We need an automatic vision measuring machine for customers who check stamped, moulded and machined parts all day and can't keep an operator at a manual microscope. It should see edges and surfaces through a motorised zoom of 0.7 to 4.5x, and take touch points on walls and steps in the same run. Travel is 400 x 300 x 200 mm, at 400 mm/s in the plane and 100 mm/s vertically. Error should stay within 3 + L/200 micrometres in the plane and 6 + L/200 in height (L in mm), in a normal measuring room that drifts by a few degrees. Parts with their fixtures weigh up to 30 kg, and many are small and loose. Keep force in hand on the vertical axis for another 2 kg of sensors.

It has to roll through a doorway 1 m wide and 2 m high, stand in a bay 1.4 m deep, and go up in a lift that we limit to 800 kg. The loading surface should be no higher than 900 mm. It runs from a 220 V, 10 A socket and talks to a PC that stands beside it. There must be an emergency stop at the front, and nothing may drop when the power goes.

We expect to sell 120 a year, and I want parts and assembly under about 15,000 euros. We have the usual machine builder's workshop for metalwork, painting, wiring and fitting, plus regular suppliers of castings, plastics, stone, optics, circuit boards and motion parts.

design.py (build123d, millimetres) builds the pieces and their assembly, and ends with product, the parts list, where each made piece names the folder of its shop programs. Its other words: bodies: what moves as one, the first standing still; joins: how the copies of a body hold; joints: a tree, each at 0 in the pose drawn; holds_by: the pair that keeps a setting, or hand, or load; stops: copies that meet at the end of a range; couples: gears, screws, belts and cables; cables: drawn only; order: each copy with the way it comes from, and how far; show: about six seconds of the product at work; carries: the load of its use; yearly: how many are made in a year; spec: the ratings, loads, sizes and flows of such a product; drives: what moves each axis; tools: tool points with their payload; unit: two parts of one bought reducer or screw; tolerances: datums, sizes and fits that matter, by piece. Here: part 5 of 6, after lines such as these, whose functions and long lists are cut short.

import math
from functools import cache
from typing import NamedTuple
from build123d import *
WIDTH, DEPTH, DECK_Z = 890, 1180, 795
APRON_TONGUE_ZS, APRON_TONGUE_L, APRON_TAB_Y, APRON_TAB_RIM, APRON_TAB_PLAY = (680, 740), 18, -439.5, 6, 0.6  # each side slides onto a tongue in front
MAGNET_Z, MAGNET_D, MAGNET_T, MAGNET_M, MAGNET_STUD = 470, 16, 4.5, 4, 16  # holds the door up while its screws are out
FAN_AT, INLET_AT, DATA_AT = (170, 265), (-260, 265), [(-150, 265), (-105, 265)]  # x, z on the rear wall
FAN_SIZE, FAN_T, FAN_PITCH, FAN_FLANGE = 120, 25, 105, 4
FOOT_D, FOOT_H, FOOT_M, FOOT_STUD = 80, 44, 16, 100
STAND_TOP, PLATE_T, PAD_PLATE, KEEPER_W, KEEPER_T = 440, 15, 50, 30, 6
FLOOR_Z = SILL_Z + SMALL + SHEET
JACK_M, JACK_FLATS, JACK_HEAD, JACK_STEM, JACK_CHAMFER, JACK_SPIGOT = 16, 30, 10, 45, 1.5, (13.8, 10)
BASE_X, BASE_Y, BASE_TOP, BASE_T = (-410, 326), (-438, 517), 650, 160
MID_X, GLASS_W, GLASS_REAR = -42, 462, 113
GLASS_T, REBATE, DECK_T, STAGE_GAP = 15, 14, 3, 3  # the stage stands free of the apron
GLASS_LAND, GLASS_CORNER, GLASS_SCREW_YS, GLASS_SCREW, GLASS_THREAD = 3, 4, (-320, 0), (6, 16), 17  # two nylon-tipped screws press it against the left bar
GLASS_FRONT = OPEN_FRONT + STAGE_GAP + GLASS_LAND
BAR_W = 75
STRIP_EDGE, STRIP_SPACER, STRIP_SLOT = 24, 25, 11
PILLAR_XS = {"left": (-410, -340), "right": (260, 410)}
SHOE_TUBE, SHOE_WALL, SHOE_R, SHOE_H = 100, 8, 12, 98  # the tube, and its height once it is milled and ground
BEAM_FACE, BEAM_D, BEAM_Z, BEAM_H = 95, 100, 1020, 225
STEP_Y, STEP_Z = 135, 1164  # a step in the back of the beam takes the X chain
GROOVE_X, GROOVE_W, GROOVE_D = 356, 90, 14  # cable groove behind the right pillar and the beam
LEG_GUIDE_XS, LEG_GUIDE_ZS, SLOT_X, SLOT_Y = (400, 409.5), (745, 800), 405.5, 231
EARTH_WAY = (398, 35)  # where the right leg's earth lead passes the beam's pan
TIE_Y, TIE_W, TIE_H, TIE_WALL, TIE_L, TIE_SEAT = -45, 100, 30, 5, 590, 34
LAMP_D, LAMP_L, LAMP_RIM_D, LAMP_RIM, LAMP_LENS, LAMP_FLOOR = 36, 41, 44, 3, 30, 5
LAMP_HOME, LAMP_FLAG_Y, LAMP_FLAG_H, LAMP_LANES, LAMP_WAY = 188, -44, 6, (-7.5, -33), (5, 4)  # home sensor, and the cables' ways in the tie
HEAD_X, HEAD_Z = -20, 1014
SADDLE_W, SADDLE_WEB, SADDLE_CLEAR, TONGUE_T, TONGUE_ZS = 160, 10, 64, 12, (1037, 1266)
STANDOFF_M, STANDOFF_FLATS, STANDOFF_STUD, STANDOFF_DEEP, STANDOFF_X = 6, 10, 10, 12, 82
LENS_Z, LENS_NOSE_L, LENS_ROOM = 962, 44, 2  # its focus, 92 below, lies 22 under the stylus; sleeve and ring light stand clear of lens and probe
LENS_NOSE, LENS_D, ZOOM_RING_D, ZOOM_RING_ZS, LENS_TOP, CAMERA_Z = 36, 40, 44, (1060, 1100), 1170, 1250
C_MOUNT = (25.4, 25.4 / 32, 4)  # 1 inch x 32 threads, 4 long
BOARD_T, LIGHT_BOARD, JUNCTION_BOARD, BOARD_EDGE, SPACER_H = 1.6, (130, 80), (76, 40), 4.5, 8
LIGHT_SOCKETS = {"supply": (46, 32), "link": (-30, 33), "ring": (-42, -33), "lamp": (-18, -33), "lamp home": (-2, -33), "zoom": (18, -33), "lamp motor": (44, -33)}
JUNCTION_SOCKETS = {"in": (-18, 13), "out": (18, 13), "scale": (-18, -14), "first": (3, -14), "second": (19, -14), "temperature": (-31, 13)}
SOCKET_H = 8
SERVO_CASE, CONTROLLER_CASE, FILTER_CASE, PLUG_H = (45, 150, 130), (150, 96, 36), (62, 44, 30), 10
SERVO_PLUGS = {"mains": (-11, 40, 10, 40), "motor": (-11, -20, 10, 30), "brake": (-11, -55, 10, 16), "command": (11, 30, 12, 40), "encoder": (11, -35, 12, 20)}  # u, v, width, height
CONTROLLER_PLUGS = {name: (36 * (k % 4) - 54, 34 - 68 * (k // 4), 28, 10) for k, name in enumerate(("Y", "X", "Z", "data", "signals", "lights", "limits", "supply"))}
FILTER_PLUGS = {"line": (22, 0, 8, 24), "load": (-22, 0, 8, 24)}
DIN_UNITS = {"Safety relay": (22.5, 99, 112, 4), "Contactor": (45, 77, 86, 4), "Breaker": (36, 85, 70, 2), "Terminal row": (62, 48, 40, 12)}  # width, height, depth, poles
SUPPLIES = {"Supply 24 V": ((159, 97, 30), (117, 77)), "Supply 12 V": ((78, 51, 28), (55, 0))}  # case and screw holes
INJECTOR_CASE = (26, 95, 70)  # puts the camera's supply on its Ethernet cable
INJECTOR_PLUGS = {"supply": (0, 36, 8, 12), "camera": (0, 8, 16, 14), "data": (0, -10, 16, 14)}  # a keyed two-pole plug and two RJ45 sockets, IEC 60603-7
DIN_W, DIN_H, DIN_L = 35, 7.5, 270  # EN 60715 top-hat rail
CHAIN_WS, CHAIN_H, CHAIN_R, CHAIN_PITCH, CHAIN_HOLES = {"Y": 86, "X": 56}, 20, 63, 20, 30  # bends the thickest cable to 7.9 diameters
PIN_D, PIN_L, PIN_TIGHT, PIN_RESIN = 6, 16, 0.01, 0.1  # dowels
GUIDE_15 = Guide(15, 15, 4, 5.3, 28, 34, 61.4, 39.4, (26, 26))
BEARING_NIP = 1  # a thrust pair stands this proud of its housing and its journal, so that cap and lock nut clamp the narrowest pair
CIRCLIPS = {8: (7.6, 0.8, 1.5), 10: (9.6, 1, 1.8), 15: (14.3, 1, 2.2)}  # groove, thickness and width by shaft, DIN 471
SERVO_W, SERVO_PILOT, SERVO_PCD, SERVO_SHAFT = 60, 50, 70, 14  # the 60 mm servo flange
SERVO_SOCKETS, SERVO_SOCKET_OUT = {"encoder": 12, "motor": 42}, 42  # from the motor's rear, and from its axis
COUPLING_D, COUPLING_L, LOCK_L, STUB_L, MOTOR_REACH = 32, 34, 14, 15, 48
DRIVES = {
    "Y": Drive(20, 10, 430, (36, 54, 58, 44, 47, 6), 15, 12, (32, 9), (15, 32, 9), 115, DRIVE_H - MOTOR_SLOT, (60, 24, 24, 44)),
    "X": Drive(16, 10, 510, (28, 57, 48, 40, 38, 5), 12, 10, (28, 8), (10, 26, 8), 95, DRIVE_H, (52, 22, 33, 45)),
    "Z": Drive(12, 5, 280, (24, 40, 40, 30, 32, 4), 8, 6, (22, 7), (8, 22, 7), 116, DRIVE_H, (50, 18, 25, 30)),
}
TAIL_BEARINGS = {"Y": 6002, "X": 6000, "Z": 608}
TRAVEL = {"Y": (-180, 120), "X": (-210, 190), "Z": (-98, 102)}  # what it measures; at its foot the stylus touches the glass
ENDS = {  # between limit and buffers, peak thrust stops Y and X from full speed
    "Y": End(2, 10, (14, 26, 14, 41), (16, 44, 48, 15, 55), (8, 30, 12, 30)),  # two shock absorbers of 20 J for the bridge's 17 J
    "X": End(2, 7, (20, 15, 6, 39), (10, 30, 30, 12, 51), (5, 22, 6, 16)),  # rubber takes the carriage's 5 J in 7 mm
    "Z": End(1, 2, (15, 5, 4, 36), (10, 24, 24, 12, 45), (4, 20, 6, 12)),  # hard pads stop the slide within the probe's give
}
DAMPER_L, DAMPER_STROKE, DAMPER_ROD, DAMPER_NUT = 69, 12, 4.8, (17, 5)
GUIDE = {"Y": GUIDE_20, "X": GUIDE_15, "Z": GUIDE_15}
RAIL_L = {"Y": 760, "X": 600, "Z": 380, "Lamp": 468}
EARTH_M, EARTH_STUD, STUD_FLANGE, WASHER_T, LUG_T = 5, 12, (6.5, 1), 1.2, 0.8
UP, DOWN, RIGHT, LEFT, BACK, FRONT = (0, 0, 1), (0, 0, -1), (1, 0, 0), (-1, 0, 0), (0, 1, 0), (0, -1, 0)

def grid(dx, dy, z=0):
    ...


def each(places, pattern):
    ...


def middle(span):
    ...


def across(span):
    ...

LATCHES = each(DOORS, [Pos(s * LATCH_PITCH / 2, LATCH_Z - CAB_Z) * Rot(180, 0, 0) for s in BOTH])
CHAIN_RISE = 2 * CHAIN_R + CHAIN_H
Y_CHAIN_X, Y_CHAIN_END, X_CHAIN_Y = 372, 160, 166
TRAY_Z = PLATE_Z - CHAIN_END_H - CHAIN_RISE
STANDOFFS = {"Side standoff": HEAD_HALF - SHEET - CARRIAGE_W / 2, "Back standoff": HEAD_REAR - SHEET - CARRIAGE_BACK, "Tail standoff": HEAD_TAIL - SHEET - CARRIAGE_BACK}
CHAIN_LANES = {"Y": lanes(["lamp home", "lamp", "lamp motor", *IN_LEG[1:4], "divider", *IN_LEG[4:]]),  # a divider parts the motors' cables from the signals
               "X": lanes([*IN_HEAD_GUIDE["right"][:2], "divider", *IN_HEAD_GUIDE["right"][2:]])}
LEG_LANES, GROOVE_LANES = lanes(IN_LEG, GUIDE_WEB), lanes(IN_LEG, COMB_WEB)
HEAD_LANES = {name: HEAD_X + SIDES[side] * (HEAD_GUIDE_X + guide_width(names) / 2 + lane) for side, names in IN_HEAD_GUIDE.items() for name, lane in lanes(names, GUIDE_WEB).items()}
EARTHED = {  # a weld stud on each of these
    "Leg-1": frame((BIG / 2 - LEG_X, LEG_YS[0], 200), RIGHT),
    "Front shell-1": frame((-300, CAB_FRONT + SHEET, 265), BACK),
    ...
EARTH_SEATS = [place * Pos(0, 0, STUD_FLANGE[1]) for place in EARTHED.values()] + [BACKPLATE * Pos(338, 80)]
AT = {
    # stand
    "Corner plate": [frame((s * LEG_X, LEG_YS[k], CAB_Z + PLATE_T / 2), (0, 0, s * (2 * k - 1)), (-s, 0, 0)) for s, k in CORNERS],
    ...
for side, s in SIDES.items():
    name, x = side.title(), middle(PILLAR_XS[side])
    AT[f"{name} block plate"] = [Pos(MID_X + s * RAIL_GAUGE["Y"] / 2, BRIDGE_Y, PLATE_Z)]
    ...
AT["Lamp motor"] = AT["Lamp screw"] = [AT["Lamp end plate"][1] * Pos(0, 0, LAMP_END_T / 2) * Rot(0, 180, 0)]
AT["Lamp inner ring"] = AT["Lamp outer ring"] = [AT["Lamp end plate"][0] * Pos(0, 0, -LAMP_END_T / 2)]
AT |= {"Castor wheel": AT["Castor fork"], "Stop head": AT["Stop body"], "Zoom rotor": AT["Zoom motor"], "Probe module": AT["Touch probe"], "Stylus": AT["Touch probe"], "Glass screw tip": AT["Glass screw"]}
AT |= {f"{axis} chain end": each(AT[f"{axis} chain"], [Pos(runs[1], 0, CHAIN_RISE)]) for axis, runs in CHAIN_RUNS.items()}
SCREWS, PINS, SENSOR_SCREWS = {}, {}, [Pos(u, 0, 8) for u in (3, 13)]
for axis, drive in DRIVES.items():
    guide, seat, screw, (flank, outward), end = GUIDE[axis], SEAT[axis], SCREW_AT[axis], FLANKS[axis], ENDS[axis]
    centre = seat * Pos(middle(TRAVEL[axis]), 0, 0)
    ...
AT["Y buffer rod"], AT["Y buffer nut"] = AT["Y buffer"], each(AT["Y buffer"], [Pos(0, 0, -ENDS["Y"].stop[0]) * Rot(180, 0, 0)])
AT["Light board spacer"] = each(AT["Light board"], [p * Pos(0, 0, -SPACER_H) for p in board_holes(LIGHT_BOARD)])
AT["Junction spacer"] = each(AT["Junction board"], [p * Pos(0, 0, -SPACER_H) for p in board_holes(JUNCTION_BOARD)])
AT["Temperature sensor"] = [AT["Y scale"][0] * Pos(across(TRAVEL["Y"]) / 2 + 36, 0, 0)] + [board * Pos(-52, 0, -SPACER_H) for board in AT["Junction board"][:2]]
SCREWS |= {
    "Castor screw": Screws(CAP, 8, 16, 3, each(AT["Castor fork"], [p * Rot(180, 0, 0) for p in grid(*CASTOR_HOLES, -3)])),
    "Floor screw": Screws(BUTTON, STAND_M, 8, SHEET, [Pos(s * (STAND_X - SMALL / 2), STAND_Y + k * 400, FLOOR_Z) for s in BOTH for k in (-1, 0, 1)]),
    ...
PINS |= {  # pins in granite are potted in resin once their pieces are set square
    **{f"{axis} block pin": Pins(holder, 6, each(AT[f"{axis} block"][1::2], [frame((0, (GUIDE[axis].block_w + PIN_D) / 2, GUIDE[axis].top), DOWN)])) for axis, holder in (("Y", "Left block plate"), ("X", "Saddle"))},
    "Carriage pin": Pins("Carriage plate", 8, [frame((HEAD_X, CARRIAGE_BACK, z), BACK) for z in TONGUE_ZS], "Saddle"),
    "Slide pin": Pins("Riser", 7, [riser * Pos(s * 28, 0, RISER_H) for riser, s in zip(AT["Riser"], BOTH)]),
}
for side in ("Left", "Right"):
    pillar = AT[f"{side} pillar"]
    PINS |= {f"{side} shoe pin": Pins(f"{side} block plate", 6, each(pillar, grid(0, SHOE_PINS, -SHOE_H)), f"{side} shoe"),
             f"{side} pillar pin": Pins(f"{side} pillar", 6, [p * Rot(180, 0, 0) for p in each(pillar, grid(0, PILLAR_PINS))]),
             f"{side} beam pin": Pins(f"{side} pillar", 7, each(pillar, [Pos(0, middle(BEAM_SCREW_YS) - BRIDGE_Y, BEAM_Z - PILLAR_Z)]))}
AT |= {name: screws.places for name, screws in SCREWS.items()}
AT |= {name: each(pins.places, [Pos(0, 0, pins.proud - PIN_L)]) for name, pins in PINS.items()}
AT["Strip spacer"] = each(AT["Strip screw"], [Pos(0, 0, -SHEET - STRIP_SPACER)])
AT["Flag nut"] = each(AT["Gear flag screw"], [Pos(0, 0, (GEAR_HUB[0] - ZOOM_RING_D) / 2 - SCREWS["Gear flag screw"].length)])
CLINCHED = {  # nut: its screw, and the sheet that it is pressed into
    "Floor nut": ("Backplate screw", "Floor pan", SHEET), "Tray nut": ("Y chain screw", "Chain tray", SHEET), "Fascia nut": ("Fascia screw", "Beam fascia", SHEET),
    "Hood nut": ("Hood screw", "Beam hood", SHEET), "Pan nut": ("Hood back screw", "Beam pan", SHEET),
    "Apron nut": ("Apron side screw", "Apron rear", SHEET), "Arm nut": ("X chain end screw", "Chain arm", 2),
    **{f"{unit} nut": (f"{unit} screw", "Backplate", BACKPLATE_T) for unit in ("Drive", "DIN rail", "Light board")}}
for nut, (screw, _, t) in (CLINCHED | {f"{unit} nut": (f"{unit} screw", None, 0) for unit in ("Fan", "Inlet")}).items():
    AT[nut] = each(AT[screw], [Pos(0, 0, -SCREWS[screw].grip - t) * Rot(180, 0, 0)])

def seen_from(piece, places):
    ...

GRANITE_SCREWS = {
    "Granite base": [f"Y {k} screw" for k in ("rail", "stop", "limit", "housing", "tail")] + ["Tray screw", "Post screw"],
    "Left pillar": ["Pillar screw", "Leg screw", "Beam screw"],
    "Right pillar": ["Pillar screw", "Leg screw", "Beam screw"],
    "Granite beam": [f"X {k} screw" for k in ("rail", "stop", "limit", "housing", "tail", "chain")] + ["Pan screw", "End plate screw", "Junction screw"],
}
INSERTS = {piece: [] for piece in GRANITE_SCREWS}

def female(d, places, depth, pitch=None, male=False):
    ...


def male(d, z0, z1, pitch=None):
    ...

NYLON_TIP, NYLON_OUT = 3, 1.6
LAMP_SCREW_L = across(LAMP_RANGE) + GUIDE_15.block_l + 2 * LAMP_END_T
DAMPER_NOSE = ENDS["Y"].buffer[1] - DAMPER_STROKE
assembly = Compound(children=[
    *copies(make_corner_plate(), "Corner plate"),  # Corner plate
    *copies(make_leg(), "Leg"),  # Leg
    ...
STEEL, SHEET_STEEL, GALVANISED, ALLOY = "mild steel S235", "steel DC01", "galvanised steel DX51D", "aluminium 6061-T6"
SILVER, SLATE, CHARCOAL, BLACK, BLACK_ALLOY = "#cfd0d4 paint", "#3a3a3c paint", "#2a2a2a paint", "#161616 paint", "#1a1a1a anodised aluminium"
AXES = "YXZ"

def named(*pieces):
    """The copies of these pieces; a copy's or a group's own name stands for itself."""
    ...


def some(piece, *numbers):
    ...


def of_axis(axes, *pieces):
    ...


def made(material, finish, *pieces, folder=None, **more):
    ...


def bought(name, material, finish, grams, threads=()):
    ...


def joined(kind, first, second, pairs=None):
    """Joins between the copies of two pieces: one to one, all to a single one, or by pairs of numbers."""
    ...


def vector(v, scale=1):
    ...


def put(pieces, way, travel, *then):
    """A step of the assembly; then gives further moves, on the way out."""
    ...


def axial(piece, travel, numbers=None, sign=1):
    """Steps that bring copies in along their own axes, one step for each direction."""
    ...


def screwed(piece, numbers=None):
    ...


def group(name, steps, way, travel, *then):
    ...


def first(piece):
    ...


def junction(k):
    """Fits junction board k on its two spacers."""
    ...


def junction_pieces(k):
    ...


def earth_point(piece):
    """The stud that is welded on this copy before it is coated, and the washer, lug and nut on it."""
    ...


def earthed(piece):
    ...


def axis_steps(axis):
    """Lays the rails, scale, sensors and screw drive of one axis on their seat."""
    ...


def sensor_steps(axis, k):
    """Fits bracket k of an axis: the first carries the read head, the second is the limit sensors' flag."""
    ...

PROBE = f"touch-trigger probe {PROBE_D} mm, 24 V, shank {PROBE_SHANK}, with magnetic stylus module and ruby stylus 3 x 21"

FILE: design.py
DAMPER = f"hydraulic shock absorber M14x1.5, stroke {DAMPER_STROKE}, 20 J"
LAMP_DRIVE = "lead screw stepper motor NEMA 17, 24 V 1 A, 0.4 N m, 10 x 25 screw with nut"
GLASS_GRUB = "set screw with nylon tip M{} x {}, socket 3".format(*GLASS_SCREW)
SERVOS = {"Y": ("400 W, 1.27 N m", 1250), "X": ("200 W, 0.64 N m", 900), "Z": ("200 W, 0.64 N m, with 24 V spring brake", 1350)}
PIECES = (
    made(STEEL, CHARCOAL, "Corner plate", "Leg", "Sill", "End rail", "Top rail", "Bearer", "Deck post", "Deck rail", "Latch keeper", "Door hook")
    | made(STEEL, CHARCOAL, "Pad plate", threads=female(JACK_M, [Pos(0, 0, PLATE_T)], PLATE_T))
    | made("free-cutting steel 11SMnPb30", "zinc steel", "Jack", threads=male(JACK_M, -JACK_HEAD - 4, -JACK_HEAD - JACK_STEM))
    | made("free-cutting steel 11SMnPb30", "zinc steel", "Jack cap")
    | made("PA12", "black plastic", "Leg guide", "Left head guide", "Right head guide")
    | made("rubber NR", "black rubber", "Jack rubber", "Cable comb")
    | made("PET", "clear", "Ring foil")
    | made(GALVANISED, "zinc steel", "Floor pan", "Backplate", "Chain tray", "Chain arm", "Zoom bracket")
    | made(GALVANISED, "zinc steel", *of_axis(AXES, "sensor bracket"), folder="sensor_bracket")
    | made(SHEET_STEEL, CHARCOAL, "Front shell", "Rear shell", "Door")
    | made(SHEET_STEEL, SLATE, "Left end cap")
    | made(SHEET_STEEL, SLATE, "Left cap rim", folder="cap_rim")
    | made(SHEET_STEEL, SILVER, "Right cap rim", folder="cap_rim")
    | made(SHEET_STEEL, SILVER, "Apron front", "Apron rear", "Apron left", "Apron right", "Front gusset", "Rear gusset", "Apron tab", "Left leg cover", "Right leg cover", "Leg plate", "Right end cap")
    | made(SHEET_STEEL, SILVER, "Head face", "Left cheek", "Right cheek", "Left head side", "Right head side", "Head tab", "Head back", "Sleeve")
    | made(SHEET_STEEL, BLACK, "Left strip", "Right strip", "Beam pan", "Beam fascia", "Beam hood", "Beam end plate")
    | made(STEEL, SILVER, "Cap post")
    | made(STEEL, "blackened steel", "Left block plate", "Right block plate", "Left shoe", "Right shoe", "Cross tie", "Link block", "Leaf clamp", "Leaf cap", "Saddle", "Carriage plate")
    | made("spring steel", "blackened steel", "Nut leaf")
    | made(ALLOY, "#c4c6c9 anodised aluminium", "Left stage bar", "Right stage bar")
    | made("aluminium 5052-H32", "#c4c6c9 anodised aluminium", "Rear deck")
    | made(ALLOY, BLACK_ALLOY, "Stage post", "Stage tie", "Lamp end plate", "Lamp carriage", "Lamp barrel", "Riser", "Slide plate", "Lens clamp", "Probe clamp", "Ring light body")
    | made(ALLOY, BLACK_ALLOY, *of_axis(AXES, "drive housing", "bearing cap", "tail block", "nut housing", "stop"))
    | made("acetal (POM)", "black plastic", "Zoom gear")
    | made("brass C360", "brass", "Zoom pinion")
    | made("FR4", "green plastic", "Light board", "Junction board", "Ring board")
    | {name: {"bought": f"{s.head} M{s.d}x{s.length}"} for name, s in SCREWS.items()}
    | {name: {"bought": f"ISO2338 {PIN_D}x{PIN_L}"} for name in PINS}
    | {nut: {"bought": f"CLINCH M{SCREWS[screw].d}"} for nut, (screw, _, _) in CLINCHED.items()}
    | {f"{unit} nut": {"bought": f"ISO10511 M{SCREWS[unit + ' screw'].d}"} for unit in ("Fan", "Inlet")}
    | {nut: {"bought": f"ISO4035 M{FOOT_M}"} for nut in ("Foot nut", "Jack nut")}
    | {ring: {"bought": "BEARING 608"} for ring in ("Lamp inner ring", "Lamp outer ring")}
    | {name: bought(f"lapped granite {what}, grade 00, with bonded steel inserts", "granite", "#2b2d2f stone", grams, INSERTS[name]) for name, what, grams in (
        ("Granite base", "surface plate 955 x 736 x 160", 331000), ("Left pillar", "pillar 70 wide", 9300), ("Right pillar", "pillar 150 wide", 19400), ("Granite beam", "beam 820 x 225 x 100, stepped", 42000))}
    | {name: bought("flat inductive proximity sensor 24 V, 3 mm, NPN NC", "pbt", "#e0701c plastic", 15) for name in (*of_axis(AXES, "limit sensor"), "Zoom home sensor", "Lamp home sensor")}
    | {name: bought("aluminium round spacer M3 x 8, plain, outside 6", "aluminium", "aluminium", 0.44) for name in ("Light board spacer", "Junction spacer")}
    | {name: bought(f"hexagon standoff M{STANDOFF_M} x {length:g}, male-female, {STANDOFF_FLATS} across flats, steel", "steel", "zinc steel", round(0.68 * length),
                    male(STANDOFF_M, 0, -STANDOFF_STUD) + female(STANDOFF_M, [Pos(0, 0, length)], STANDOFF_DEEP)) for name, length in STANDOFFS.items()}
    | {name: bought(f"panel nut M22x1.5 for {what}", "pa66", "grey plastic", 3, female(22, [Pos(0, 0, 4)], 4, 1.5))
       for name, what in (("Reset nut", "a push button"), ("Stop nut", "a stop button"), ("Data socket nut", "a data socket"), ("Thermometer nut", "a sensor socket"))}
    | {
        "Earth stud": {"bought": f"STUD M{EARTH_M}x{EARTH_STUD}"},
        "Weld stud": bought(f"weld stud M{EARTH_M} x {EARTH_STUD}, ISO 13918 PT, steel 4.8, copper plated", STEEL, "copper plated steel", 1.6, male(EARTH_M, EARTH_STUD, 2)),
        "Flag nut": {"bought": "ISO4035 M5"},
        "Magnet nut": {"bought": f"ISO4032 M{MAGNET_M}"},
        "Door magnet": bought(f"neodymium pot magnet {MAGNET_D} x {MAGNET_T} with M{MAGNET_M} stud, 60 N", "steel", "nickel", 8, male(MAGNET_M, -MAGNET_T, -MAGNET_T - MAGNET_STUD)),
        "Lamp flag spacer": bought(f"steel round spacer M5 x {LAMP_FLAG_H}, plain, outside 10", "steel", "zinc steel", 2.6),
        "Earth nut": {"bought": f"ISO4032 M{EARTH_M}"},
        "Earth washer": bought("serrated lock washer M5, DIN 6798 A", "spring steel", "zinc steel", 0.3),
        "Earth lug": bought("uninsulated ring terminal lug M5 for 1.5 mm2", "copper", "tin", 1),
        "Strip spacer": bought(f"aluminium round spacer M4 x {STRIP_SPACER}, plain, outside 8", "aluminium", "aluminium", 2.4),
        "Stage glass": bought(f"stage glass {GLASS_REAR - GLASS_FRONT - 1} x {GLASS_W - 1} x {GLASS_T}, ground flat, polished", "glass", "clear", 9500),
        "Glass screw": bought(GLASS_GRUB, "steel", "blackened steel", 2.25, male(GLASS_SCREW[0], GLASS_SCREW[1], NYLON_OUT)),
        "Glass screw tip": bought(GLASS_GRUB, "pa66", "white plastic", 0.024),
        "Y buffer": bought(DAMPER, "steel", "blackened steel", 65, male(ENDS["Y"].buffer[2], DAMPER_NOSE, DAMPER_NOSE - DAMPER_L)),
        "Y buffer rod": bought(DAMPER, "steel", "chrome", 2.4),
        "Y buffer nut": bought("thin lock nut M14x1.5, 17 across flats", "steel", "blackened steel", 4, female(ENDS["Y"].buffer[2], [Pos(0, 0, DAMPER_NUT[1])], DAMPER_NUT[1])),
        "X buffer": bought("rubber bump stop 20 x 15 with M6 stud", "rubber", "black rubber", 9, male(ENDS["X"].buffer[2], 0, -ENDS["X"].stop[0])),
        "Z buffer": bought("polyurethane stop pad 15 x 5, 90 Shore A, with M4 stud", "TPU", "black rubber", 3, male(ENDS["Z"].buffer[2], 0, -ENDS["Z"].stop[0])),
        "Levelling foot": bought("levelling foot M16 x 100, steel base 80, 800 kg", "steel", "zinc steel", 560, male(FOOT_M, FOOT_H + FOOT_STUD, FOOT_H)),
        "Castor fork": bought("low machine castor with brake, 90 high, plate 80 x 70, cast polyamide wheel 63 x 34, 400 kg", "steel", "zinc steel", 520),
        "Castor wheel": bought("low machine castor with brake, 90 high, plate 80 x 70, cast polyamide wheel 63 x 34, 400 kg", "pa6", "black plastic", 110),
        "Door latch": bought("snap-in recessed door pull 56 x 30 with screw seat", "abs", "black plastic", 14),
        "Reset button": bought("flush push button 22 mm, momentary, 1 NO, 24 V", "pa66", "#b9bbbe plastic", 30, male(22, 0, -14, 1.5)),
        "Stop guard": bought("guard 68 x 52 for a 22 mm emergency stop button", "pa66", "#f2c200 plastic", 28),
        "Stop body": bought("emergency stop button 22 mm, mushroom head 40 mm, turn to release, 2 NC, 10 A", "pa66", "black plastic", 55, male(22, 0, -16, 1.5)),
        "Stop head": bought("emergency stop button 22 mm, mushroom head 40 mm, turn to release, 2 NC, 10 A", "pc", "#d01e1e plastic", 12),
        "Fan": bought("ball-bearing cabinet fan 120 mm, 24 V 4 W", "pbt", "black plastic", 170),
        "Mains inlet": bought("mains inlet module C14 with two-pole switch and fuse, 250 V 10 A", "pa66", "black plastic", 30),
        "Data socket": bought("panel feed-through socket RJ45, 22 mm", "pa66", "black plastic", 18, male(22, 0, -14, 1.5)),
        "Thermometer socket": bought("panel feed-through socket M12, 4-pole, 22 mm", "pa66", "black plastic", 18, male(22, 0, -14, 1.5)),
        "Temperature sensor": bought("flat digital temperature sensor 5 V, calibrated to 0.1 K, 12 x 8 x 3, with lead", "aluminium", "aluminium", 2),
        "Servo drive": bought("AC servo drive 230 V 400 W, 2.8 A, 8.4 A peak, with dynamic brake and brake output", "aluminium", "#d8d8d4 plastic", 800),
        "Motion controller": bought("four-axis motion controller 24 V 10 W, with scale counters, probe input and a bus for digital temperature sensors", "steel", "#30343a paint", 520),
        "Supply 24 V": bought("enclosed power supply 24 V 150 W, 6.5 A, 159 x 97 x 30", "aluminium", "aluminium", 480, female(3, grid(*SUPPLIES["Supply 24 V"][1], 4), 4)),
        "Supply 12 V": bought("enclosed power supply 12 V 25 W, 2.1 A, 78 x 51 x 28", "aluminium", "aluminium", 200, female(3, grid(*SUPPLIES["Supply 12 V"][1], 4), 4)),
        "Mains filter": bought("mains filter 250 V 10 A", "steel", "zinc steel", 190),
        "DIN rail": bought("top-hat rail EN 60715 35 x 7.5, 270 long", "steel", "zinc steel", 90),
        "Safety relay": bought("two-channel safety relay 24 V, 4 NO, for DIN rail", "pa66", "#e8c51c plastic", 190),
        "Contactor": bought("contactor 230 V 12 A, coil 24 V, for DIN rail", "pa66", "grey plastic", 320),
        "Breaker": bought("two-pole circuit breaker C10, 230 V 10 A, for DIN rail", "pa66", "white plastic", 220),
        "Terminal row": bought("row of 12 terminal blocks 2.5 mm2 with earth terminals, for DIN rail", "pa66", "grey plastic", 110),
        "PoE injector": bought("gigabit PoE injector IEEE 802.3af with step-up converter, 12 V in, 48 V 15.4 W out, for DIN rail", "aluminium", "#30343a paint", 200),
        "Lamp rail": bought("profile rail and carriage 15, standard, 468 long, 11.4 kN", "steel", "ground steel", 680),
        "Lamp block": bought("profile rail and carriage 15, standard, 468 long, 11.4 kN", "steel", "ground steel", 180, female(4, grid(*GUIDE_15.holes, GUIDE_15.top), 5)),
        "Lamp motor": bought(LAMP_DRIVE, "steel", "black paint", 280, female(3, grid(31, 31), 4.5)),
        "Lamp screw": bought(LAMP_DRIVE, "stainless steel 303", "stainless steel", 290),
        "Lamp nut": bought(LAMP_DRIVE, "pom", "white plastic", 5),
        "Lamp LED": bought("green power LED 3 V 1 W on a 20 mm star board", "aluminium", "white plastic", 2),
        "Lamp lens": bought("plano-convex collimating lens 30 mm, focal length 35", "glass", "clear", 7),
        "Ring window": bought("acrylic Fresnel lens 144 x 2, focal length 95, with a 46 centre hole", "acrylic", "clear", 35),
        "Lens barrel": bought("zoom lens 0.7 to 4.5 x, working distance 92, C-mount", "aluminium", BLACK_ALLOY, 430, male(C_MOUNT[0], CAMERA_Z - LENS_Z + C_MOUNT[2], CAMERA_Z - LENS_Z, C_MOUNT[1])),
        "Zoom ring": bought("zoom lens 0.7 to 4.5 x, working distance 92, C-mount", "aluminium", BLACK_ALLOY, 50),
        "Camera": bought("colour CCD camera, half inch, C-mount, gigabit Ethernet with PoE IEEE 802.3af, 48 V 3.6 W", "aluminium", BLACK_ALLOY, 150, female(C_MOUNT[0], [Pos(0, 0, 8)], 8, C_MOUNT[1])),
        "Zoom motor": bought("hybrid stepper motor NEMA 11, 51 long, 24 V 0.7 A, 0.12 N m", "steel", "black paint", 196, female(2.5, grid(23, 23), 3.5)),
        "Zoom rotor": bought("hybrid stepper motor NEMA 11, 51 long, 24 V 0.7 A, 0.12 N m", "stainless steel 303", "ground steel", 4),
        "Touch probe": bought(PROBE, "aluminium", BLACK_ALLOY, 70),
        "Probe module": bought(PROBE, "aluminium", BLACK_ALLOY, 45),
        "Stylus": bought(PROBE, "stainless steel 303", "stainless steel", 3),
    })
for axis, drive in DRIVES.items():
    guide, (rating, grams), (outside, width) = GUIDE[axis], SERVOS[axis], drive.bearing
    rail = f"profile rail and carriage {guide.width}, standard, {RAIL_L[axis]} long, {11.4 if guide is GUIDE_15 else 17.8} kN"
    screw = f"ground ball screw and nut {drive.d} x {drive.lead}, grade C5, thread {drive.length} long"
    servo = f"AC servo motor 230 V {rating}, 3000 rpm, 60 flange, with 17-bit encoder"
    thrust = f"angular-contact ball bearing {drive.journal} x {outside} x {width}, sealed, matched"
    encoder = f"open linear encoder 5 V, 0.1 micrometre: read head and glass scale {across(TRAVEL[axis]) + 50} long"
    thread = (BEARING_NIP - 2 * width, -2 * width - LOCK_L)
    PIECES |= {
        f"{axis} rail": bought(rail, "steel", "ground steel", round(RAIL_L[axis] * (1.45 if guide is GUIDE_15 else 2.2))),
        f"{axis} block": bought(rail, "steel", "ground steel", 180 if guide is GUIDE_15 else 300, female(guide.screw, grid(*guide.holes, guide.top), guide.screw + 1)),
        f"{axis} scale": bought(encoder, "glass", "#b8a04a glass", 50),
        f"{axis} read head": bought(encoder, "zinc", "grey paint", 20, female(3, grid(24, 0), 7)),
        f"{axis} ball screw": bought(screw, "steel", "ground steel", round(0.0062 * drive.d ** 2 * (drive.length + 25)), male(drive.journal, *thread, 1)),
        f"{axis} ball nut": bought(screw, "steel", "ground steel", round(0.24 * drive.nut[0] ** 2)),
        f"{axis} thrust inner ring": bought(thrust, "steel", "ground steel", round(0.6 * drive.journal)),
        f"{axis} thrust outer ring": bought(thrust, "steel", "ground steel", round(1.4 * drive.journal)),
        f"{axis} tail inner ring": {"bought": f"BEARING {TAIL_BEARINGS[axis]}"},
        f"{axis} tail outer ring": {"bought": f"BEARING {TAIL_BEARINGS[axis]}"},
        f"{axis} circlip": bought(f"retaining ring for a shaft of {drive.tail[0]}, {CIRCLIPS[drive.tail[0]][1]} thick", "spring steel", "blackened steel", round(0.004 * drive.tail[0] ** 2, 2)) | {"flexible": True},
        f"{axis} lock nut": bought(f"precision lock nut M{drive.journal}x1", "steel", "blackened steel", round(0.09 * drive.journal ** 2) + 2, female(drive.journal, [Pos()], LOCK_L, 1)),
        f"{axis} coupling": bought(f"clamping diaphragm coupling 32 x 34, bores {drive.stub} and {SERVO_SHAFT}", "aluminium", "aluminium", 55,
                                   female(3, seen_from(f"{axis} coupling", each(AT[f"{axis} coupling screw"], [Pos(0, 0, -4.5)])), 9)),
        f"{axis} motor": bought(servo, "aluminium", "black paint", grams),
        f"{axis} rotor": bought(servo, "steel", "ground steel", 70),
    }
for axis, width in CHAIN_WS.items():
    chain = f"energy chain {width} x {CHAIN_H}, bend radius {CHAIN_R}, with dividers and strain-relief end brackets, {across(TRAVEL[axis])} travel"
    PIECES |= {f"{axis} chain": bought(chain, "pa6", "black plastic", round(2.7 * width)), f"{axis} chain end": bought(chain, "pa6", "black plastic", round(0.3 * width))}

FIXED = ("rail", "rail screw", "rail pin", "housing pin", "scale", "limit sensor", "limit screw", "stop", "stop screw", "buffer", "drive housing", "housing screw", "thrust outer ring",
         "bearing cap", "cap screw", "motor", "motor screw", "tail block", "tail screw", "tail outer ring")
RIDING = ("block", "block screw", "ball nut", "nut housing", "nut screw", "nut housing screw", "sensor bracket", "bracket screw", "read head", "read head screw")
TURNING = ("ball screw", "thrust inner ring", "lock nut", "coupling", "coupling screw", "rotor", "tail inner ring", "circlip")
CHAIN = {"Y": ("base", "bridge"), "X": ("bridge", "carriage"), "Z": ("carriage", "slide")}
BODIES = {
    "base": named("Granite base", "Temperature sensor-1", *of_axis("Y", *FIXED)),
    "bridge": named(*of_axis("Y", *RIDING), *of_axis("X", *FIXED), *of_axis(("Left", "Right"), "block plate", "shoe", "shoe pin", "pillar", "pillar pin", "beam pin", "leg cover", "end cap", "cap rim"),
                    "Y block pin", "Y chain end", "Y chain end screw", "Leg guide", "Leg guide screw", "Pillar screw", "Shoe screw", "Link block", "Cross tie", "Tie screw", "Nut leaf", "Leaf clamp", "Leaf cap", "Leaf screw",
                    *of_axis(["Lamp"], "rail", "rail screw", "end plate", "end screw", "motor", "motor screw", "outer ring", "home sensor", "sensor screw"), "Leg plate", "Leg screw", "Cap post", "End cap screw",
                    "Granite beam", "Beam screw", "Cable comb", "Beam pan", "Pan screw", "Pan nut", "Beam fascia", "Fascia screw", "Fascia nut", "Beam hood", "Hood screw", "Hood nut", "Hood back screw",
                    "Beam end plate", "End plate screw", "X chain", "X chain screw", *junction_pieces(1), "Temperature sensor-2", *earth_point("Beam end plate-2"), *earth_point("Leg plate-2")),
    "carriage": named(*of_axis("X", *RIDING), *of_axis("Z", *FIXED), "Saddle", "Chain arm", "Chain arm screw", "Carriage plate", "Carriage screw", *STANDOFFS, *junction_pieces(2), "Temperature sensor-3",
                      "X block pin", "Carriage pin", "X chain end", "X chain end screw", "Arm nut", "Left head guide", "Right head guide", "Head guide screw",
                      "Head face", "Left cheek", "Right cheek", "Left head side", "Right head side", "Head side screw", "Head tab", "Head tab screw", "Head back", "Head back screw", *earth_point("Head back-1")),
    "slide": named(*of_axis("Z", *RIDING), "Riser", "Slide plate", "Slide pin", "Slide screw", "Sleeve", "Sleeve screw", "Lens clamp", "Lens clamp screw", "Lens pinch screw", "Lens barrel", "Camera",
                   "Zoom bracket", "Zoom bracket screw", "Zoom motor", "Zoom motor screw", "Zoom home sensor", "Zoom sensor screw", "Probe clamp", "Probe clamp screw", "Probe pinch screw", "Touch probe", "Probe module",
                   "Ring light body", "Ring light screw", "Ring foil", "Ring board", "Ring board screw", "Ring window", *junction_pieces(3)),
    "stylus": named("Stylus"),
    "zoom ring": named("Zoom ring", "Zoom gear", "Gear set screw", "Gear flag screw", "Flag nut"),
    "zoom rotor": named("Zoom rotor", "Zoom pinion", "Pinion set screw"),
    "lamp": named(*of_axis(["Lamp"], "block", "block screw", "carriage", "nut", "nut screw", "barrel", "LED", "lens", "set screw", "flag spacer", "flag screw")),
    "lamp screw": named("Lamp screw", "Lamp inner ring"),
} | {f"{axis} screw": named(*of_axis(axis, *TURNING)) for axis in AXES}

JOINS = (
    joined("weld", "Leg", "Corner plate") + joined("weld", "Sill", "Leg") + joined("weld", "Top rail", "Leg") + joined("weld", "Deck post", "Top rail")
    + joined("weld", "End rail", "Leg", [(1, 1), (1, 3), (2, 2), (2, 4)]) + joined("weld", "Deck rail", "Deck post", [(1, 1), (1, 3), (2, 2), (2, 4)])
    + joined("weld", "Bearer", "Top rail", [(1, 1), (1, 2), (2, 1), (2, 2)]) + joined("weld", "Pad plate", "Bearer", [(1, 1), (2, 2), (3, 2), (4, 1), (5, 1)])
    + joined("weld", "Latch keeper", "Top rail") + joined("weld", "Door hook", "Sill")
    + joined("weld", "Front gusset", "Apron front") + joined("weld", "Rear gusset", "Apron rear") + [["Apron tab-1", "Apron left-1", "weld"], ["Apron tab-2", "Apron right-1", "weld"]]
    + joined("weld", "Cap post", "Beam end plate", [(k + 6 * n, n + 1) for n in (0, 1) for k in (1, 2, 3, 4)])
    + joined("weld", "Cap post", "Leg plate", [(k + 6 * n, n + 1) for n in (0, 1) for k in (5, 6)])
    + [[f"{side} {a}-1", b.format(side=side, n=n), "weld"] for n, side in ((1, "Left"), (2, "Right"))
       for a, b in (("leg cover", "Leg plate-{n}"), ("cap rim", "{side} end cap-1"), ("cheek", "Head face-1"), ("cheek", "{side} head side-1"), ("head side", "Head tab-{n}"))]
    + [[earth_point(piece)[0], piece, "weld"] for piece in EARTHED] + joined("glue", "Cable comb", "Granite beam")
    + joined("rests", "Jack cap", "Jack") + joined("glue", "Jack rubber", "Jack cap") + joined("rests", "Granite base", "Jack rubber", [(1, 1), (1, 2), (1, 3)])
    + joined("rests", "Stage glass", "Left stage bar") + joined("rests", "Stage glass", "Right stage bar") + joined("magnet", "Door magnet", "Door")
    + [join for name, pins in PINS.items() for join in joined("glue" if pins.holder in GRANITE_SCREWS else "press", name, pins.holder)]
    + joined("snap", "Door latch", "Door") + [join for unit in (*DIN_UNITS, "PoE injector") for join in joined("snap", unit, "DIN rail")]
    + joined("press", "Earth stud", "Backplate") + [join for nut, (_, sheet, _) in CLINCHED.items() for join in joined("press", nut, sheet)]
    + joined("glue", "Y scale", "Granite base") + joined("glue", "X scale", "Granite beam") + joined("glue", "Z scale", "Carriage plate")
    + joined("glue", "Temperature sensor", "Granite base", [(1, 1)]) + joined("glue", "Temperature sensor", "Granite beam", [(2, 1)]) + joined("glue", "Temperature sensor", "Carriage plate", [(3, 1)])
    + [join for axis in AXES for shaft in ("ball screw", "rotor") for join in joined("clamp", f"{axis} coupling", f"{axis} {shaft}")]
    # the journals are ground to k5 for their bearings, and drawn at the nominal size
    + [join for axis in AXES for join in joined("press", f"{axis} tail inner ring", f"{axis} ball screw") + joined("snap", f"{axis} circlip", f"{axis} ball screw")]
    + joined("press", "Lamp inner ring", "Lamp screw") + joined("glue", "Lamp LED", "Lamp barrel") + joined("glue", "Lamp lens", "Lamp barrel")
    + joined("clamp", "Lens clamp", "Lens barrel") + joined("clamp", "Probe clamp", "Touch probe") + joined("glue", "Ring window", "Ring light body"))

MAGNETS = [step for k, latch in enumerate(LATCHES, 1) for step in group(f"magnet {k}", first(f"Door magnet-{k}") + axial("Magnet nut", MAGNET_STUD, [k], -1), latch.z_axis.direction, 25)]
STAND = (first("Corner plate") + put("Leg", UP, 50) + put("Sill", UP, 300) + put("End rail", UP, 300) + put("Top rail", UP, 80) + put("Bearer", UP, 80) + put("Deck post", UP, 50)
         + put("Deck rail", UP, 50) + put("Pad plate", UP, 30) + axial("Latch keeper", 20) + put(some("Door hook", 1, 2), LEFT, 40) + put(some("Door hook", 3, 4), RIGHT, 40)
         + earthed("Leg-1") + MAGNETS + put(["Castor fork", "Castor wheel"], DOWN, 20) + screwed("Castor screw") + put("Foot nut", DOWN, 20) + put("Levelling foot", DOWN, FOOT_STUD))
ON_BACKPLATE = (first("Backplate") + axial("Drive nut", 10) + axial("DIN rail nut", 10) + axial("Light board nut", 10) + axial("Earth stud", 20, sign=-1)
                + axial("Servo drive", 20) + axial("Motion controller", 20) + axial("Mains filter", 20) + screwed("Drive screw")
                + axial("Supply 24 V", 20) + axial("Supply 12 V", 20) + screwed("Supply screw") + axial("Light board spacer", 20) + axial("Light board", 20) + screwed("Light board screw")
                + axial("DIN rail", 20) + screwed("DIN rail screw") + put([*DIN_UNITS, "PoE injector"], LEFT, 20)
                + [step for piece in ("washer", "lug", "nut") for step in axial(f"Earth {piece}", 20, [len(EARTH_SEATS)])])
CABINET = (group("floor", first("Floor pan") + axial("Floor nut", 10), UP, 25, (-900, 0, 0))
           + group("backplate", ON_BACKPLATE, LEFT, 600) + screwed("Backplate top screw") + screwed("Backplate screw")
           + put(some("Floor screw", 1, 2, 3), UP, 15, (-100, 0, 0)) + put(some("Floor screw", 4, 5, 6), UP, 15, (100, 0, 0)))
BASE = (put("Jack nut", UP, 20) + put("Jack", UP, JACK_STEM + 5) + put("Jack cap", UP, 20) + put("Jack rubber", UP, 20) + put("Granite base", UP, 400) + axis_steps("Y") + put("Temperature sensor-1", UP, 20)
        + group("tray", first("Chain tray") + axial("Tray nut", 10) + put("Y chain", UP, 100) + put("Y chain screw", UP, 12, (0, 80, 0), (0, 0, 120)), RIGHT, 20) + screwed("Tray screw"))
ON_FOOT = {"Left": axial("Y block pin", PIN_L),
           "Right": put("Y chain end", DOWN, 20) + screwed("Y chain end screw") + put("Leg guide", RIGHT, 20) + screwed("Leg guide screw")}
BRIDGE_FEET = [step for k, side in enumerate(("Left", "Right")) for step in group(
    f"{side} foot", first(f"{side} pillar") + axial(f"{side} pillar pin", PIN_L) + axial(f"{side} beam pin", PIN_L) + put(f"{side} shoe", DOWN, 20) + axial("Pillar screw", SHOE_H + 30, range(4 * k + 1, 4 * k + 5))
    + group(f"{side} plate", first(f"{side} block plate") + axial(f"{side} shoe pin", PIN_L), DOWN, 20) + screwed("Shoe screw", range(4 * k + 1, 4 * k + 5))
    + sensor_steps("Y", k + 1) + ON_FOOT[side], UP, 200)] + screwed("Y block screw")
TIE = (first("Cross tie") + put("Link block", DOWN, 20) + put("Nut leaf", DOWN, 20) + put("Leaf clamp", DOWN, 20) + screwed("Leaf screw") + put("Lamp rail", UP, 40) + screwed("Lamp rail screw")
       + put("Lamp home sensor", UP, 40) + screwed("Lamp sensor screw") + put("Lamp block", LEFT, 330)
       + group("lamp carriage", first("Lamp carriage") + axial("Lamp flag spacer", 10) + screwed("Lamp flag screw"), UP, 30) + screwed("Lamp block screw") + put("Lamp nut", RIGHT, 30) + screwed("Lamp nut screw")
       + put("Lamp end plate", UP, 60) + screwed("Lamp end screw") + put(["Lamp motor", "Lamp screw"], RIGHT, LAMP_SCREW_L + 80) + screwed("Lamp motor screw")
       + put(["Lamp inner ring", "Lamp outer ring"], LEFT, 20) + put("Lamp barrel", UP, LAMP_L + 5) + put("Lamp LED", UP, LAMP_L + 5) + put("Lamp lens", UP, 15) + screwed("Lamp set screw"))
LOWER_BRIDGE = BRIDGE_FEET + group("tie", TIE, UP, 350) + screwed("Tie screw") + put("Leaf cap", UP, 60) + screwed("Y nut housing screw")
REAR_WALL = (first("Rear shell") + earthed("Rear shell-1") + axial("Fan", 30) + screwed("Fan screw")
             + [step for s, numbers in ((-1, (1, 2)), (1, (3, 4))) for step in put(some("Fan nut", *numbers), FRONT, 8, (30 * s, 0, 0))]
             + axial("Mains inlet", 40) + screwed("Inlet screw") + axial("Inlet nut", 15) + axial("Data socket", 40) + axial("Data socket nut", 40))
APRON_FRONT = (first("Apron front") + put("Front gusset", BACK, 60) + earthed("Apron front-1") + axial("Reset button", 40) + axial("Reset nut", 40) + axial("Thermometer socket", 40) + axial("Thermometer nut", 40)
               + axial("Stop guard", 20) + put(["Stop body", "Stop head"], FRONT, 90) + axial("Stop nut", 50))
# Strips and apron go on last, and come off first, with the bridge left standing
APRON = (put("Strip spacer", UP, 20) + put(["Left strip", "Right strip"], FRONT, DEPTH) + screwed("Strip screw") + group("apron front", APRON_FRONT, FRONT, 200)
         + group("apron rear", first("Apron rear") + put("Rear gusset", FRONT, 60) + axial("Apron nut", 10), BACK, 200) + screwed("Apron screw")
         + [step for k, side, way in ((1, "left", LEFT), (2, "right", RIGHT))
            for step in group(f"apron {side}", first(f"Apron {side}") + put(f"Apron tab-{k}", -Vector(way), 20), BACK, APRON_TONGUE_L, vector(way, 100))] + screwed("Apron side screw"))
SKIRT = (group("front wall", first("Front shell") + earthed("Front shell-1"), FRONT, 350) + group("rear wall", REAR_WALL, BACK, 350) + screwed("Shell screw")
         + [step for k, way in ((1, LEFT), (2, RIGHT)) for step in group(f"door {k}", first(f"Door-{k}") + earthed(f"Door-{k}") + put(some("Door latch", 2 * k - 1, 2 * k), way, 30), UP, 9, vector(way, 60))]
         + screwed("Latch screw"))
RIGHT_BAR = first("Right stage bar") + [step for k in (1, 2) for step in put([f"Glass screw-{k}", f"Glass screw tip-{k}"], RIGHT, BAR_W)]
STAGE = (put("Stage post", UP, 200) + put("Stage tie", UP, 300) + screwed("Post screw") + put("Left stage bar", UP, 300) + group("right bar", RIGHT_BAR, UP, 300)
         + screwed("Levelling screw") + screwed("Stage bar screw") + put("Rear deck", UP, 300) + screwed("Deck screw") + put("Stage glass", UP, 300))
BEAM = ([step for n, side, way in ((1, "Left", LEFT), (2, "Right", RIGHT)) for step in group(
    f"{side} leg", first(f"Leg plate-{n}") + earthed("Leg plate-2") * (n == 2) + put(f"{side} leg cover", -Vector(way), 20) + put(some("Cap post", 6 * n - 1, 6 * n), way, 20), UP, 300)] + screwed("Leg screw")
    + group("beam", first("Granite beam") + put("Cable comb", BACK, 30) + group("pan", first("Beam pan") + axial("Pan nut", 10), DOWN, 60) + screwed("Pan screw"), UP, 100) + screwed("Beam screw")
    + axis_steps("X") + junction(1) + put("Temperature sensor-2", BACK, 20) + put("X chain", UP, 100) + screwed("X chain screw")
    + group("saddle", first("Saddle") + axial("X block pin", PIN_L) + sensor_steps("X", 1) + sensor_steps("X", 2), FRONT, 150) + screwed("X block screw") + screwed("X nut housing screw")
    + group("chain arm", first("Chain arm") + axial("Arm nut", 10) + put("X chain end", DOWN, 20) + screwed("X chain end screw"), UP, 100) + screwed("Chain arm screw")
    + put(["Left head guide", "Right head guide"], UP, 100) + screwed("Head guide screw")
    + [step for n, way in ((1, LEFT), (2, RIGHT)) for step in group(f"end plate {n}", first(f"Beam end plate-{n}") + put(some("Cap post", *range(6 * n - 5, 6 * n - 1)), way, 20)
                                                                   + earthed("Beam end plate-2") * (n == 2), way, 40)]
    + screwed("End plate screw") + group("fascia", first("Beam fascia") + axial("Fascia nut", 10), FRONT, 60) + screwed("Fascia screw")
    + group("hood", first("Beam hood") + axial("Hood nut", 10), UP, 350) + screwed("Hood screw") + screwed("Hood back screw"))
CARRIAGE = (first("Carriage plate") + axial("Carriage pin", PIN_L) + axis_steps("Z") + junction(2) + put("Temperature sensor-3", BACK, 20) + [step for name in STANDOFFS for step in axial(name, 15)])
SLIDE = (first("Slide plate") + axial("Zoom home sensor", 20) + screwed("Zoom sensor screw")
         + put("Lens clamp-1", FRONT, 20) + screwed("Lens clamp screw", (1, 2)) + put(["Lens barrel", "Zoom ring"], UP, 320) + put("Zoom gear", UP, 280) + screwed("Gear set screw")
         + axial("Flag nut", 10) + screwed("Gear flag screw") + put("Lens clamp-2", UP, 220) + screwed("Lens clamp screw", (3, 4)) + screwed("Lens pinch screw")
         + group("zoom drive", first("Zoom bracket") + put(["Zoom motor", "Zoom rotor"], UP, 40) + screwed("Zoom motor screw") + put("Zoom pinion", DOWN, 25) + screwed("Pinion set screw"), RIGHT, 90)
         + screwed("Zoom bracket screw") + put("Probe clamp", FRONT, 20) + screwed("Probe clamp screw") + put(["Touch probe", "Probe module", "Stylus"], DOWN, 40) + screwed("Probe pinch screw"))
SLEEVE = (first("Ring light body") + put("Ring foil", DOWN, 30) + put("Ring board", DOWN, 30) + screwed("Ring board screw") + put("Ring window", DOWN, 10) + put("Sleeve", UP, 20) + screwed("Ring light screw"))

HEAD = (group("carriage", CARRIAGE, FRONT, 200) + screwed("Carriage screw")
        + [step for k in (1, 2) for step in group(f"riser {k}", first(f"Riser-{k}") + axial("Slide pin", PIN_L, [k]) + sensor_steps("Z", k), FRONT, 100)] + screwed("Z block screw")
        + group("slide", SLIDE, FRONT, 100) + screwed("Slide screw") + screwed("Z nut housing screw") + junction(3) + put("Camera", UP, 10, (0, -100, 0))
        + group("sleeve", SLEEVE, DOWN, 110, (0, -500, 0)) + screwed("Sleeve screw")
        + group("head cover", first("Head face") + put("Left cheek", LEFT, 60) + put("Right cheek", RIGHT, 60) + put("Left head side", LEFT, 60) + put("Right head side", RIGHT, 60)
                + put("Head tab", BACK, 20), FRONT, 400)
        + screwed("Head side screw") + group("head back", first("Head back") + earthed("Head back-1"), BACK, 200) + screwed("Head back screw") + screwed("Head tab screw")
        + [step for side, way in (("Left", LEFT), ("Right", RIGHT)) for step in group(f"{side} cap", first(f"{side} end cap") + put(f"{side} cap rim", BACK, 30), way, 60)] + screwed("End cap screw"))



CABLE_R = 32


def cable(d, *route, finish="black rubber"):
    """A cable through these corners, each rounded; a body's name stands before the corners that it carries, and a number before those that have this radius."""
    body, radius, corners, radii = "base", CABLE_R, [], []
    for item in route:
        if isinstance(item, str):
            body = item
        elif isinstance(item, (int, float)):
            radius = item
        else:
            corners.append((body, Vector(item)))
            radii.append(radius)
    ways = [b - a for (_, a), (_, b) in zip(corners, corners[1:])]
    bends = [0] + [r * math.tan(math.radians(u.get_angle(v)) / 2) for r, u, v in zip(radii[1:], ways, ways[1:])] + [0]
    room = [min(1, way.length / max(a + b, 1)) for way, a, b in zip(ways, bends, bends[1:])]
    bends = [bend * min(room[max(k - 1, 0):k + 1]) for k, bend in enumerate(bends)]
    through = []
    for k, way in enumerate(way.normalized() for way in ways):
        start, end = corners[k][1] + way * bends[k], corners[k + 1][1] - way * bends[k + 1]
        through += [[corners[k][0], vector(start), vector(way)]] * ((end - start).length > 1) + [[corners[k + 1][0], vector(end), vector(way)]]
    return {"d": d, "finish": finish, "through": through}


def lead(piece, point, way=UP, length=30, k=1):
    """The first two corners of a cable that leaves a piece at this point of its own."""
    return [(AT[piece][k - 1] * Pos(Vector(point) + Vector(way) * step)).position for step in (0, length)]


def panel(piece, u, v, w, depth, k=1):
    """From a terminal on the backplate out to the depth at which its cable runs."""
    return lead(piece, (u, v, w), UP, depth - w - SPACER_H * (piece == "Light board"), k)


def on_drive(axis, plug, depth):
    return panel("Servo drive", *SERVO_PLUGS[plug][:2], SERVO_CASE[2] + PLUG_H, depth, AXES.index(axis) + 1)


def on_controller(plug, depth, u=0):
    return panel("Motion controller", CONTROLLER_PLUGS[plug][0] + u, CONTROLLER_PLUGS[plug][1], CONTROLLER_CASE[2] + PLUG_H, depth)


def on_light_board(socket, depth):
    return panel("Light board", *LIGHT_SOCKETS[socket], BOARD_T + SOCKET_H, depth)


def on_din(unit, pole, row, depth):
    width, height, deep, poles = DIN_UNITS[unit]
    return panel(unit, (pole - (poles + 1) / 2) * width / poles, row * 0.375 * height, DIN_H + 0.6 * deep, depth)


def on_supply(supply, v, depth):
    return panel(supply, SUPPLIES[supply][0][0] / 2 - 8, v, 15, depth)


def on_filter(plug, depth):
    return panel("Mains filter", *FILTER_PLUGS[plug][:2], FILTER_CASE[2] + PLUG_H, depth)


def on_injector(plug, depth):
    return panel("PoE injector", *INJECTOR_PLUGS[plug][:2], DIN_H + INJECTOR_CASE[2] + PLUG_H, depth)


def on_junction(k, socket, length=30):
    return lead("Junction board", (*JUNCTION_SOCKETS[socket], BOARD_T + SOCKET_H), UP, length, k)


def on_motor(axis, socket, length):
    return lead(f"{axis} motor", (-SERVO_SOCKET_OUT, 0, SERVO_SOCKETS[socket] - DRIVES[axis].motor_l), LEFT, length)


def on_limit(axis, k, length):
    return lead(f"{axis} limit sensor", (18, 0, 4), RIGHT, length, k)


def on_read_head(axis, s, length):
    return lead(f"{axis} read head", (18 * s, 0, -6), (s, 0, 0), length)


def on_earth(piece, length=14):
    return lead("Earth lug", (0, 18, 2.5), BACK, length, [*EARTHED, "Backplate-1"].index(piece) + 1)


RISER_X, RISER_Y, RISER_IN_HEAD, ARCH_Z = 345, 415, -45, 1460
Y_UPPER_Z, BESIDE_SHOE = TRAY_Z + CHAIN_RISE - CHAIN_H / 2, middle((MID_X + TIE_L / 2, PILLAR_XS["right"][0]))


def y_chain(name, start):
    """From the cabinet up beside the granite, and round the Y chain."""
    lane, (_, loop, low) = CHAIN_LANES["Y"][name], AT["Y chain"][0].position + (0, -CHAIN_R, CHAIN_H / 2)
    x, y, riser = Y_CHAIN_X + lane, RISER_Y + lane, min(Y_CHAIN_X + lane, RISER_X)
    return [*start, (start[-1].X, y, start[-1].Z), (riser, y, start[-1].Z), (riser, y, STAND_TOP + 20), (x, y - 40, low), CHAIN_R, (x, loop, low), "bridge", (x, loop, Y_UPPER_Z), CABLE_R]


def up_the_leg(name, top=45):
    """Through the leg guide, and up the groove to the step in the beam."""
    lane, x, rear = LEG_LANES[name], GROOVE_X + GROOVE_LANES[name], BEAM_FACE + BEAM_D - GROOVE_D / 2
    y, (low, high) = SLOT_Y + lane, LEG_GUIDE_ZS
    turn = [(Y_CHAIN_X + CHAIN_LANES["Y"][name], y + 20, Y_UPPER_Z)] if name in CHAIN_LANES["Y"] else []
    return turn + [(SLOT_X, y, low - 25), (SLOT_X, y, high + 10), (x, rear, BEAM_Z - 20), (x, rear, STEP_Z + top + 0.5 * lane)]


def x_chain(name, start=150):
    """Round the X chain, through the right head guide, and up inside the head."""
    x, y, (loop, _, low) = HEAD_LANES[name], X_CHAIN_Y + CHAIN_LANES["X"][name], AT["X chain"][0].position + (-CHAIN_R, 0, CHAIN_H / 2)
    high, gap = low + 2 * CHAIN_R, TONGUE_ZS[1]
    return [(start, y, low), CHAIN_R, (loop, y, low), "carriage", (loop, y, high), CABLE_R, (x, y, high), (x, 95, high), (x, 45, gap), (x, RISER_IN_HEAD, gap), (x, RISER_IN_HEAD, 1320)]


def to_head(name, start):
    return y_chain(name, start) + up_the_leg(name) + x_chain(name) + [(HEAD_LANES[name] - 18, RISER_IN_HEAD, 1380)]


def to_tie(name, start, y, z):
    """From the Y chain up through the notch in the right block plate."""
    x = Y_CHAIN_X + CHAIN_LANES["Y"][name]
    return y_chain(name, start) + [18, (x, y, Y_UPPER_Z), (x, y, z)]


def arch(name, end, rise=0):
    """A free loop in the head, down to the slide."""
    return [(HEAD_LANES[name] - 18, RISER_IN_HEAD, ARCH_Z + rise), "slide", (end[-1].X, end[-1].Y, ARCH_Z + rise), *(end[::-1] if end[0].Y != end[1].Y else end[:1])]


def behind(start, z, end):
    """From the top of the granite, down behind it, to the backplate."""
    return [*start, (start[-1].X, 540, z), (start[-1].X, 540, end[-1].Z), (end[-1].X, 480, end[-1].Z), *end[::-1]]


def from_apron(start, x, end):
    return [*start, (x, -490, 540), (x, -400, end[-1].Z), (end[-1].X, -400, end[-1].Z), *end[::-1]]


def from_rear(start, end):
    return [*start, (end[-1].X, 475, end[-1].Z), *end[::-1]]


def link(d, start, end, finish="grey rubber"):
    return cable(d, *start, *end[::-1], finish=finish)


POWER, FEEDBACK, EARTH = "orange rubber", "black rubber", "green-yellow rubber"
INLET = lead("Mains inlet", (0, 0, -24), DOWN)
# Rails. Mains 220 V 10 A: inlet with switch and fuse, filter, breaker, terminal row; from there the two supplies and, through the contactor, the three drives.
#   Earth: inlet to the stud of the backplate, whose DIN rail carries the earth terminals. From these a lead each to stand, shells, doors and apron front, and a core to each motor;
#   from the X motor on to the right beam end plate and the right leg, from the Z motor to the head's back. The other covers and the strips are screwed to these on masked seats.
#   24 V 6.5 A (Supply 24 V): controller 0.4 A, safety relay and contactor 0.3, Z brake 0.3, fan 0.2, light board 2.4, limit sensors and probe 0.1.
#   12 V 2.1 A (Supply 12 V): PoE injector 0.44 A, by a lead of 2 x 0.34.   48 V 0.32 A (PoE injector): camera 0.075 A.
#   5 V 1 A (controller): three read heads, temperature sensors.   12 V 2 A and 5 V (on the light board): lamps and logic.
# Y, X, Z motors (2.8, 1.6, 1.6 A; 8.4, 4.8, 4.8 A peak): servo drives 1, 2, 3, by the cables "motor" (4 x 0.75) and "encoder".
#   The drives limit their torque to what each move needs, trip on following error, and short their motors when the supply drops.
# Z brake: 24 V from the safety relay's fourth contact to drive 3's plug "brake", and from its brake output by a screened pair in "Z motor" (4 x 0.75 + 2 x 0.5).
# Read heads (A, B and reference mark, screened), X and Z limit sensors, probe, zoom home sensor: junction boards 1 (bridge), 2 (carriage), 3 (slide), by "signals" to the controller.
# Temperature sensors, on one digital bus: those of beam and carriage by junction boards 1 and 2; that of the base, and the part's thermometer, straight to the controller's plug "signals".
#   Y limit sensors: straight to the controller. Each axis homes on its scale's reference mark.
# Zoom motor, lamp motor, lamp LED: the light board's drivers, by "zoom", "lamp motor", "lamp". Lamp home sensor: the light board's input, by "lamp home".
# Ring board, with a driver for each sector: 12 V 0.9 A and RS-485 from the light board, by "ring".
# Camera: data and 48 V (IEEE 802.3af) from the PoE injector, by "camera" (screened Cat 5e for chains, 4 x 2 x 0.14). A patch lead takes the data alone on to data socket 2.
# Stop button: both channels of the safety relay, which drops the contactor with the drives, the Z brake, and the light board with its steppers.
# Reset button: the relay's start input. Fan: terminal row.
CABLES = [
    cable(7, *from_rear(INLET, on_filter("line", 232)), finish="grey rubber"),
    cable(3, *from_rear(lead("Mains inlet", (0, -16, -24), DOWN), [*on_earth("Backplate-1"), Vector(-300, -318, FLOOR_Z + 112)]), finish=EARTH),
    *[cable(3, *on_earth(piece), *route, *on_din("Terminal row", pole, row, depth)[::-1], finish=EARTH) for piece, route, pole, row, depth in (
        ("Leg-1", [(-320, -440, 250)], 11, 1, 120), ("Front shell-1", [(-280, -470, 200)], 11, -1, 120), ("Rear shell-1", [(-320, 475, 297)], 5, 1, 255),
        ("Door-1", [(-380, 28, 330), (-370, 200, 175), (-370, -150, 165)], 5, -1, 200), ("Door-2", [(380, 28, 330), (370, 200, 175), (300, -380, 165), (-170, -380, 165)], 10, -1, 110),
        ("Apron front-1", [(280, -490, 540), (280, -410, 245), (-170, -410, 245)], 10, 1, 110))],
    cable(3, "bridge", *on_earth("Beam end plate-2", 42), lead("X motor", (0, 0, -DRIVES["X"].motor_l))[0], finish=EARTH),
    cable(3, "bridge", *on_earth("Leg plate-2"), (*EARTH_WAY, BEAM_Z - 15), (*EARTH_WAY, BEAM_Z + 20), *lead("X motor", (SERVO_W / 2, 0, -80), RIGHT)[::-1], finish=EARTH),
    cable(3, "carriage", *on_earth("Head back-1", 30), (HEAD_X - 70, 50, 1618), *lead("Z motor", (0, SERVO_W / 2, -90), BACK)[::-1], finish=EARTH),
    link(6, on_filter("load", 110), on_din("Breaker", 2, 1, 110)),
    link(6, on_din("Breaker", 2, -1, 100), on_din("Terminal row", 6, -1, 100)),
    link(6, on_din("Terminal row", 1, 1, 125), on_din("Contactor", 3, 1, 125)),
    link(5, on_din("Terminal row", 3, 1, 70), on_supply("Supply 24 V", -30, 70)),
    link(5, on_din("Terminal row", 4, 1, 80), on_supply("Supply 12 V", -12, 80)),
    link(4, on_supply("Supply 24 V", 25, 92), on_din("Terminal row", 7, 1, 92)),
    link(4, on_supply("Supply 12 V", 12, 120), on_injector("supply", 120)),
    *[link(6, on_din("Contactor", k + 1, -1, 165 + 8 * k), on_drive(axis, "mains", 165 + 8 * k)) for k, axis in enumerate(AXES)],
    *[link(5, on_controller(axis, 192 + 6 * k), on_drive(axis, "command", 192 + 6 * k)) for k, axis in enumerate(AXES)],
    link(4, on_din("Terminal row", 8, 1, 135), on_controller("supply", 135, 7)),
    link(4, on_din("Safety relay", 2, -1, 140), on_light_board("supply", 140)),
    link(3, on_din("Safety relay", 4, -1, 190), on_drive("Z", "brake", 190)),
    link(3, on_din("Terminal row", 8, -1, 132), on_din("Safety relay", 1, -1, 132)),
    link(3, on_din("Safety relay", 3, 1, 100), on_din("Contactor", 4, 1, 100)),
    link(3, on_din("Safety relay", 1, 1, 100), on_controller("supply", 100, -7)),
    link(5, on_controller("lights", 70), on_light_board("link", 70)),
    cable(3, *from_rear([*lead("Fan", (-FAN_SIZE / 2, 0, FAN_T / 2), LEFT), Vector(60, 475, FAN_AT[1])], on_din("Terminal row", 9, -1, 146))),
    cable(5, *from_rear(lead("Data socket", (0, 0, -26), DOWN), on_controller("data", 212)), finish="grey rubber"),
    cable(5, *from_rear(lead("Data socket", (0, 0, -26), DOWN, k=2), on_injector("data", 156)), finish="grey rubber"),
    cable(5, *from_apron(lead("Stop body", (0, 0, -45), DOWN), 320, on_din("Safety relay", 2, 1, 158))),
    cable(4, *from_apron(lead("Reset button", (0, 0, -30), DOWN), 300, on_din("Safety relay", 3, -1, 156))),
    cable(7, *behind(on_motor("Y", "motor", 60), BASE_TOP + 26, on_drive("Y", "motor", 222)), finish=POWER),
    cable(6, *behind(on_motor("Y", "encoder", 45), BASE_TOP + 26, on_drive("Y", "encoder", 222)), finish=FEEDBACK),
    cable(3, *behind(on_limit("Y", 2, 30), BASE_TOP + 4, on_controller("limits", 218, -7))),
    cable(3, *behind([*on_limit("Y", 1, 25), Vector(140, -203, BASE_TOP + 4)], BASE_TOP + 4, on_controller("limits", 218, 7))),
    cable(3, *behind([*lead("Temperature sensor", (6, 0, 2), RIGHT), Vector(-220, 320, BASE_TOP + 4)], BASE_TOP + 4, on_controller("signals", 206, -10))),
    cable(3, "bridge", *lead("Temperature sensor", (0, 0, 3), UP, 25, 2), *on_junction(1, "temperature", 18)[::-1]),
    cable(3, "carriage", *lead("Temperature sensor", (0, 0, 3), UP, 25, 3), *on_junction(2, "temperature", 18)[::-1]),
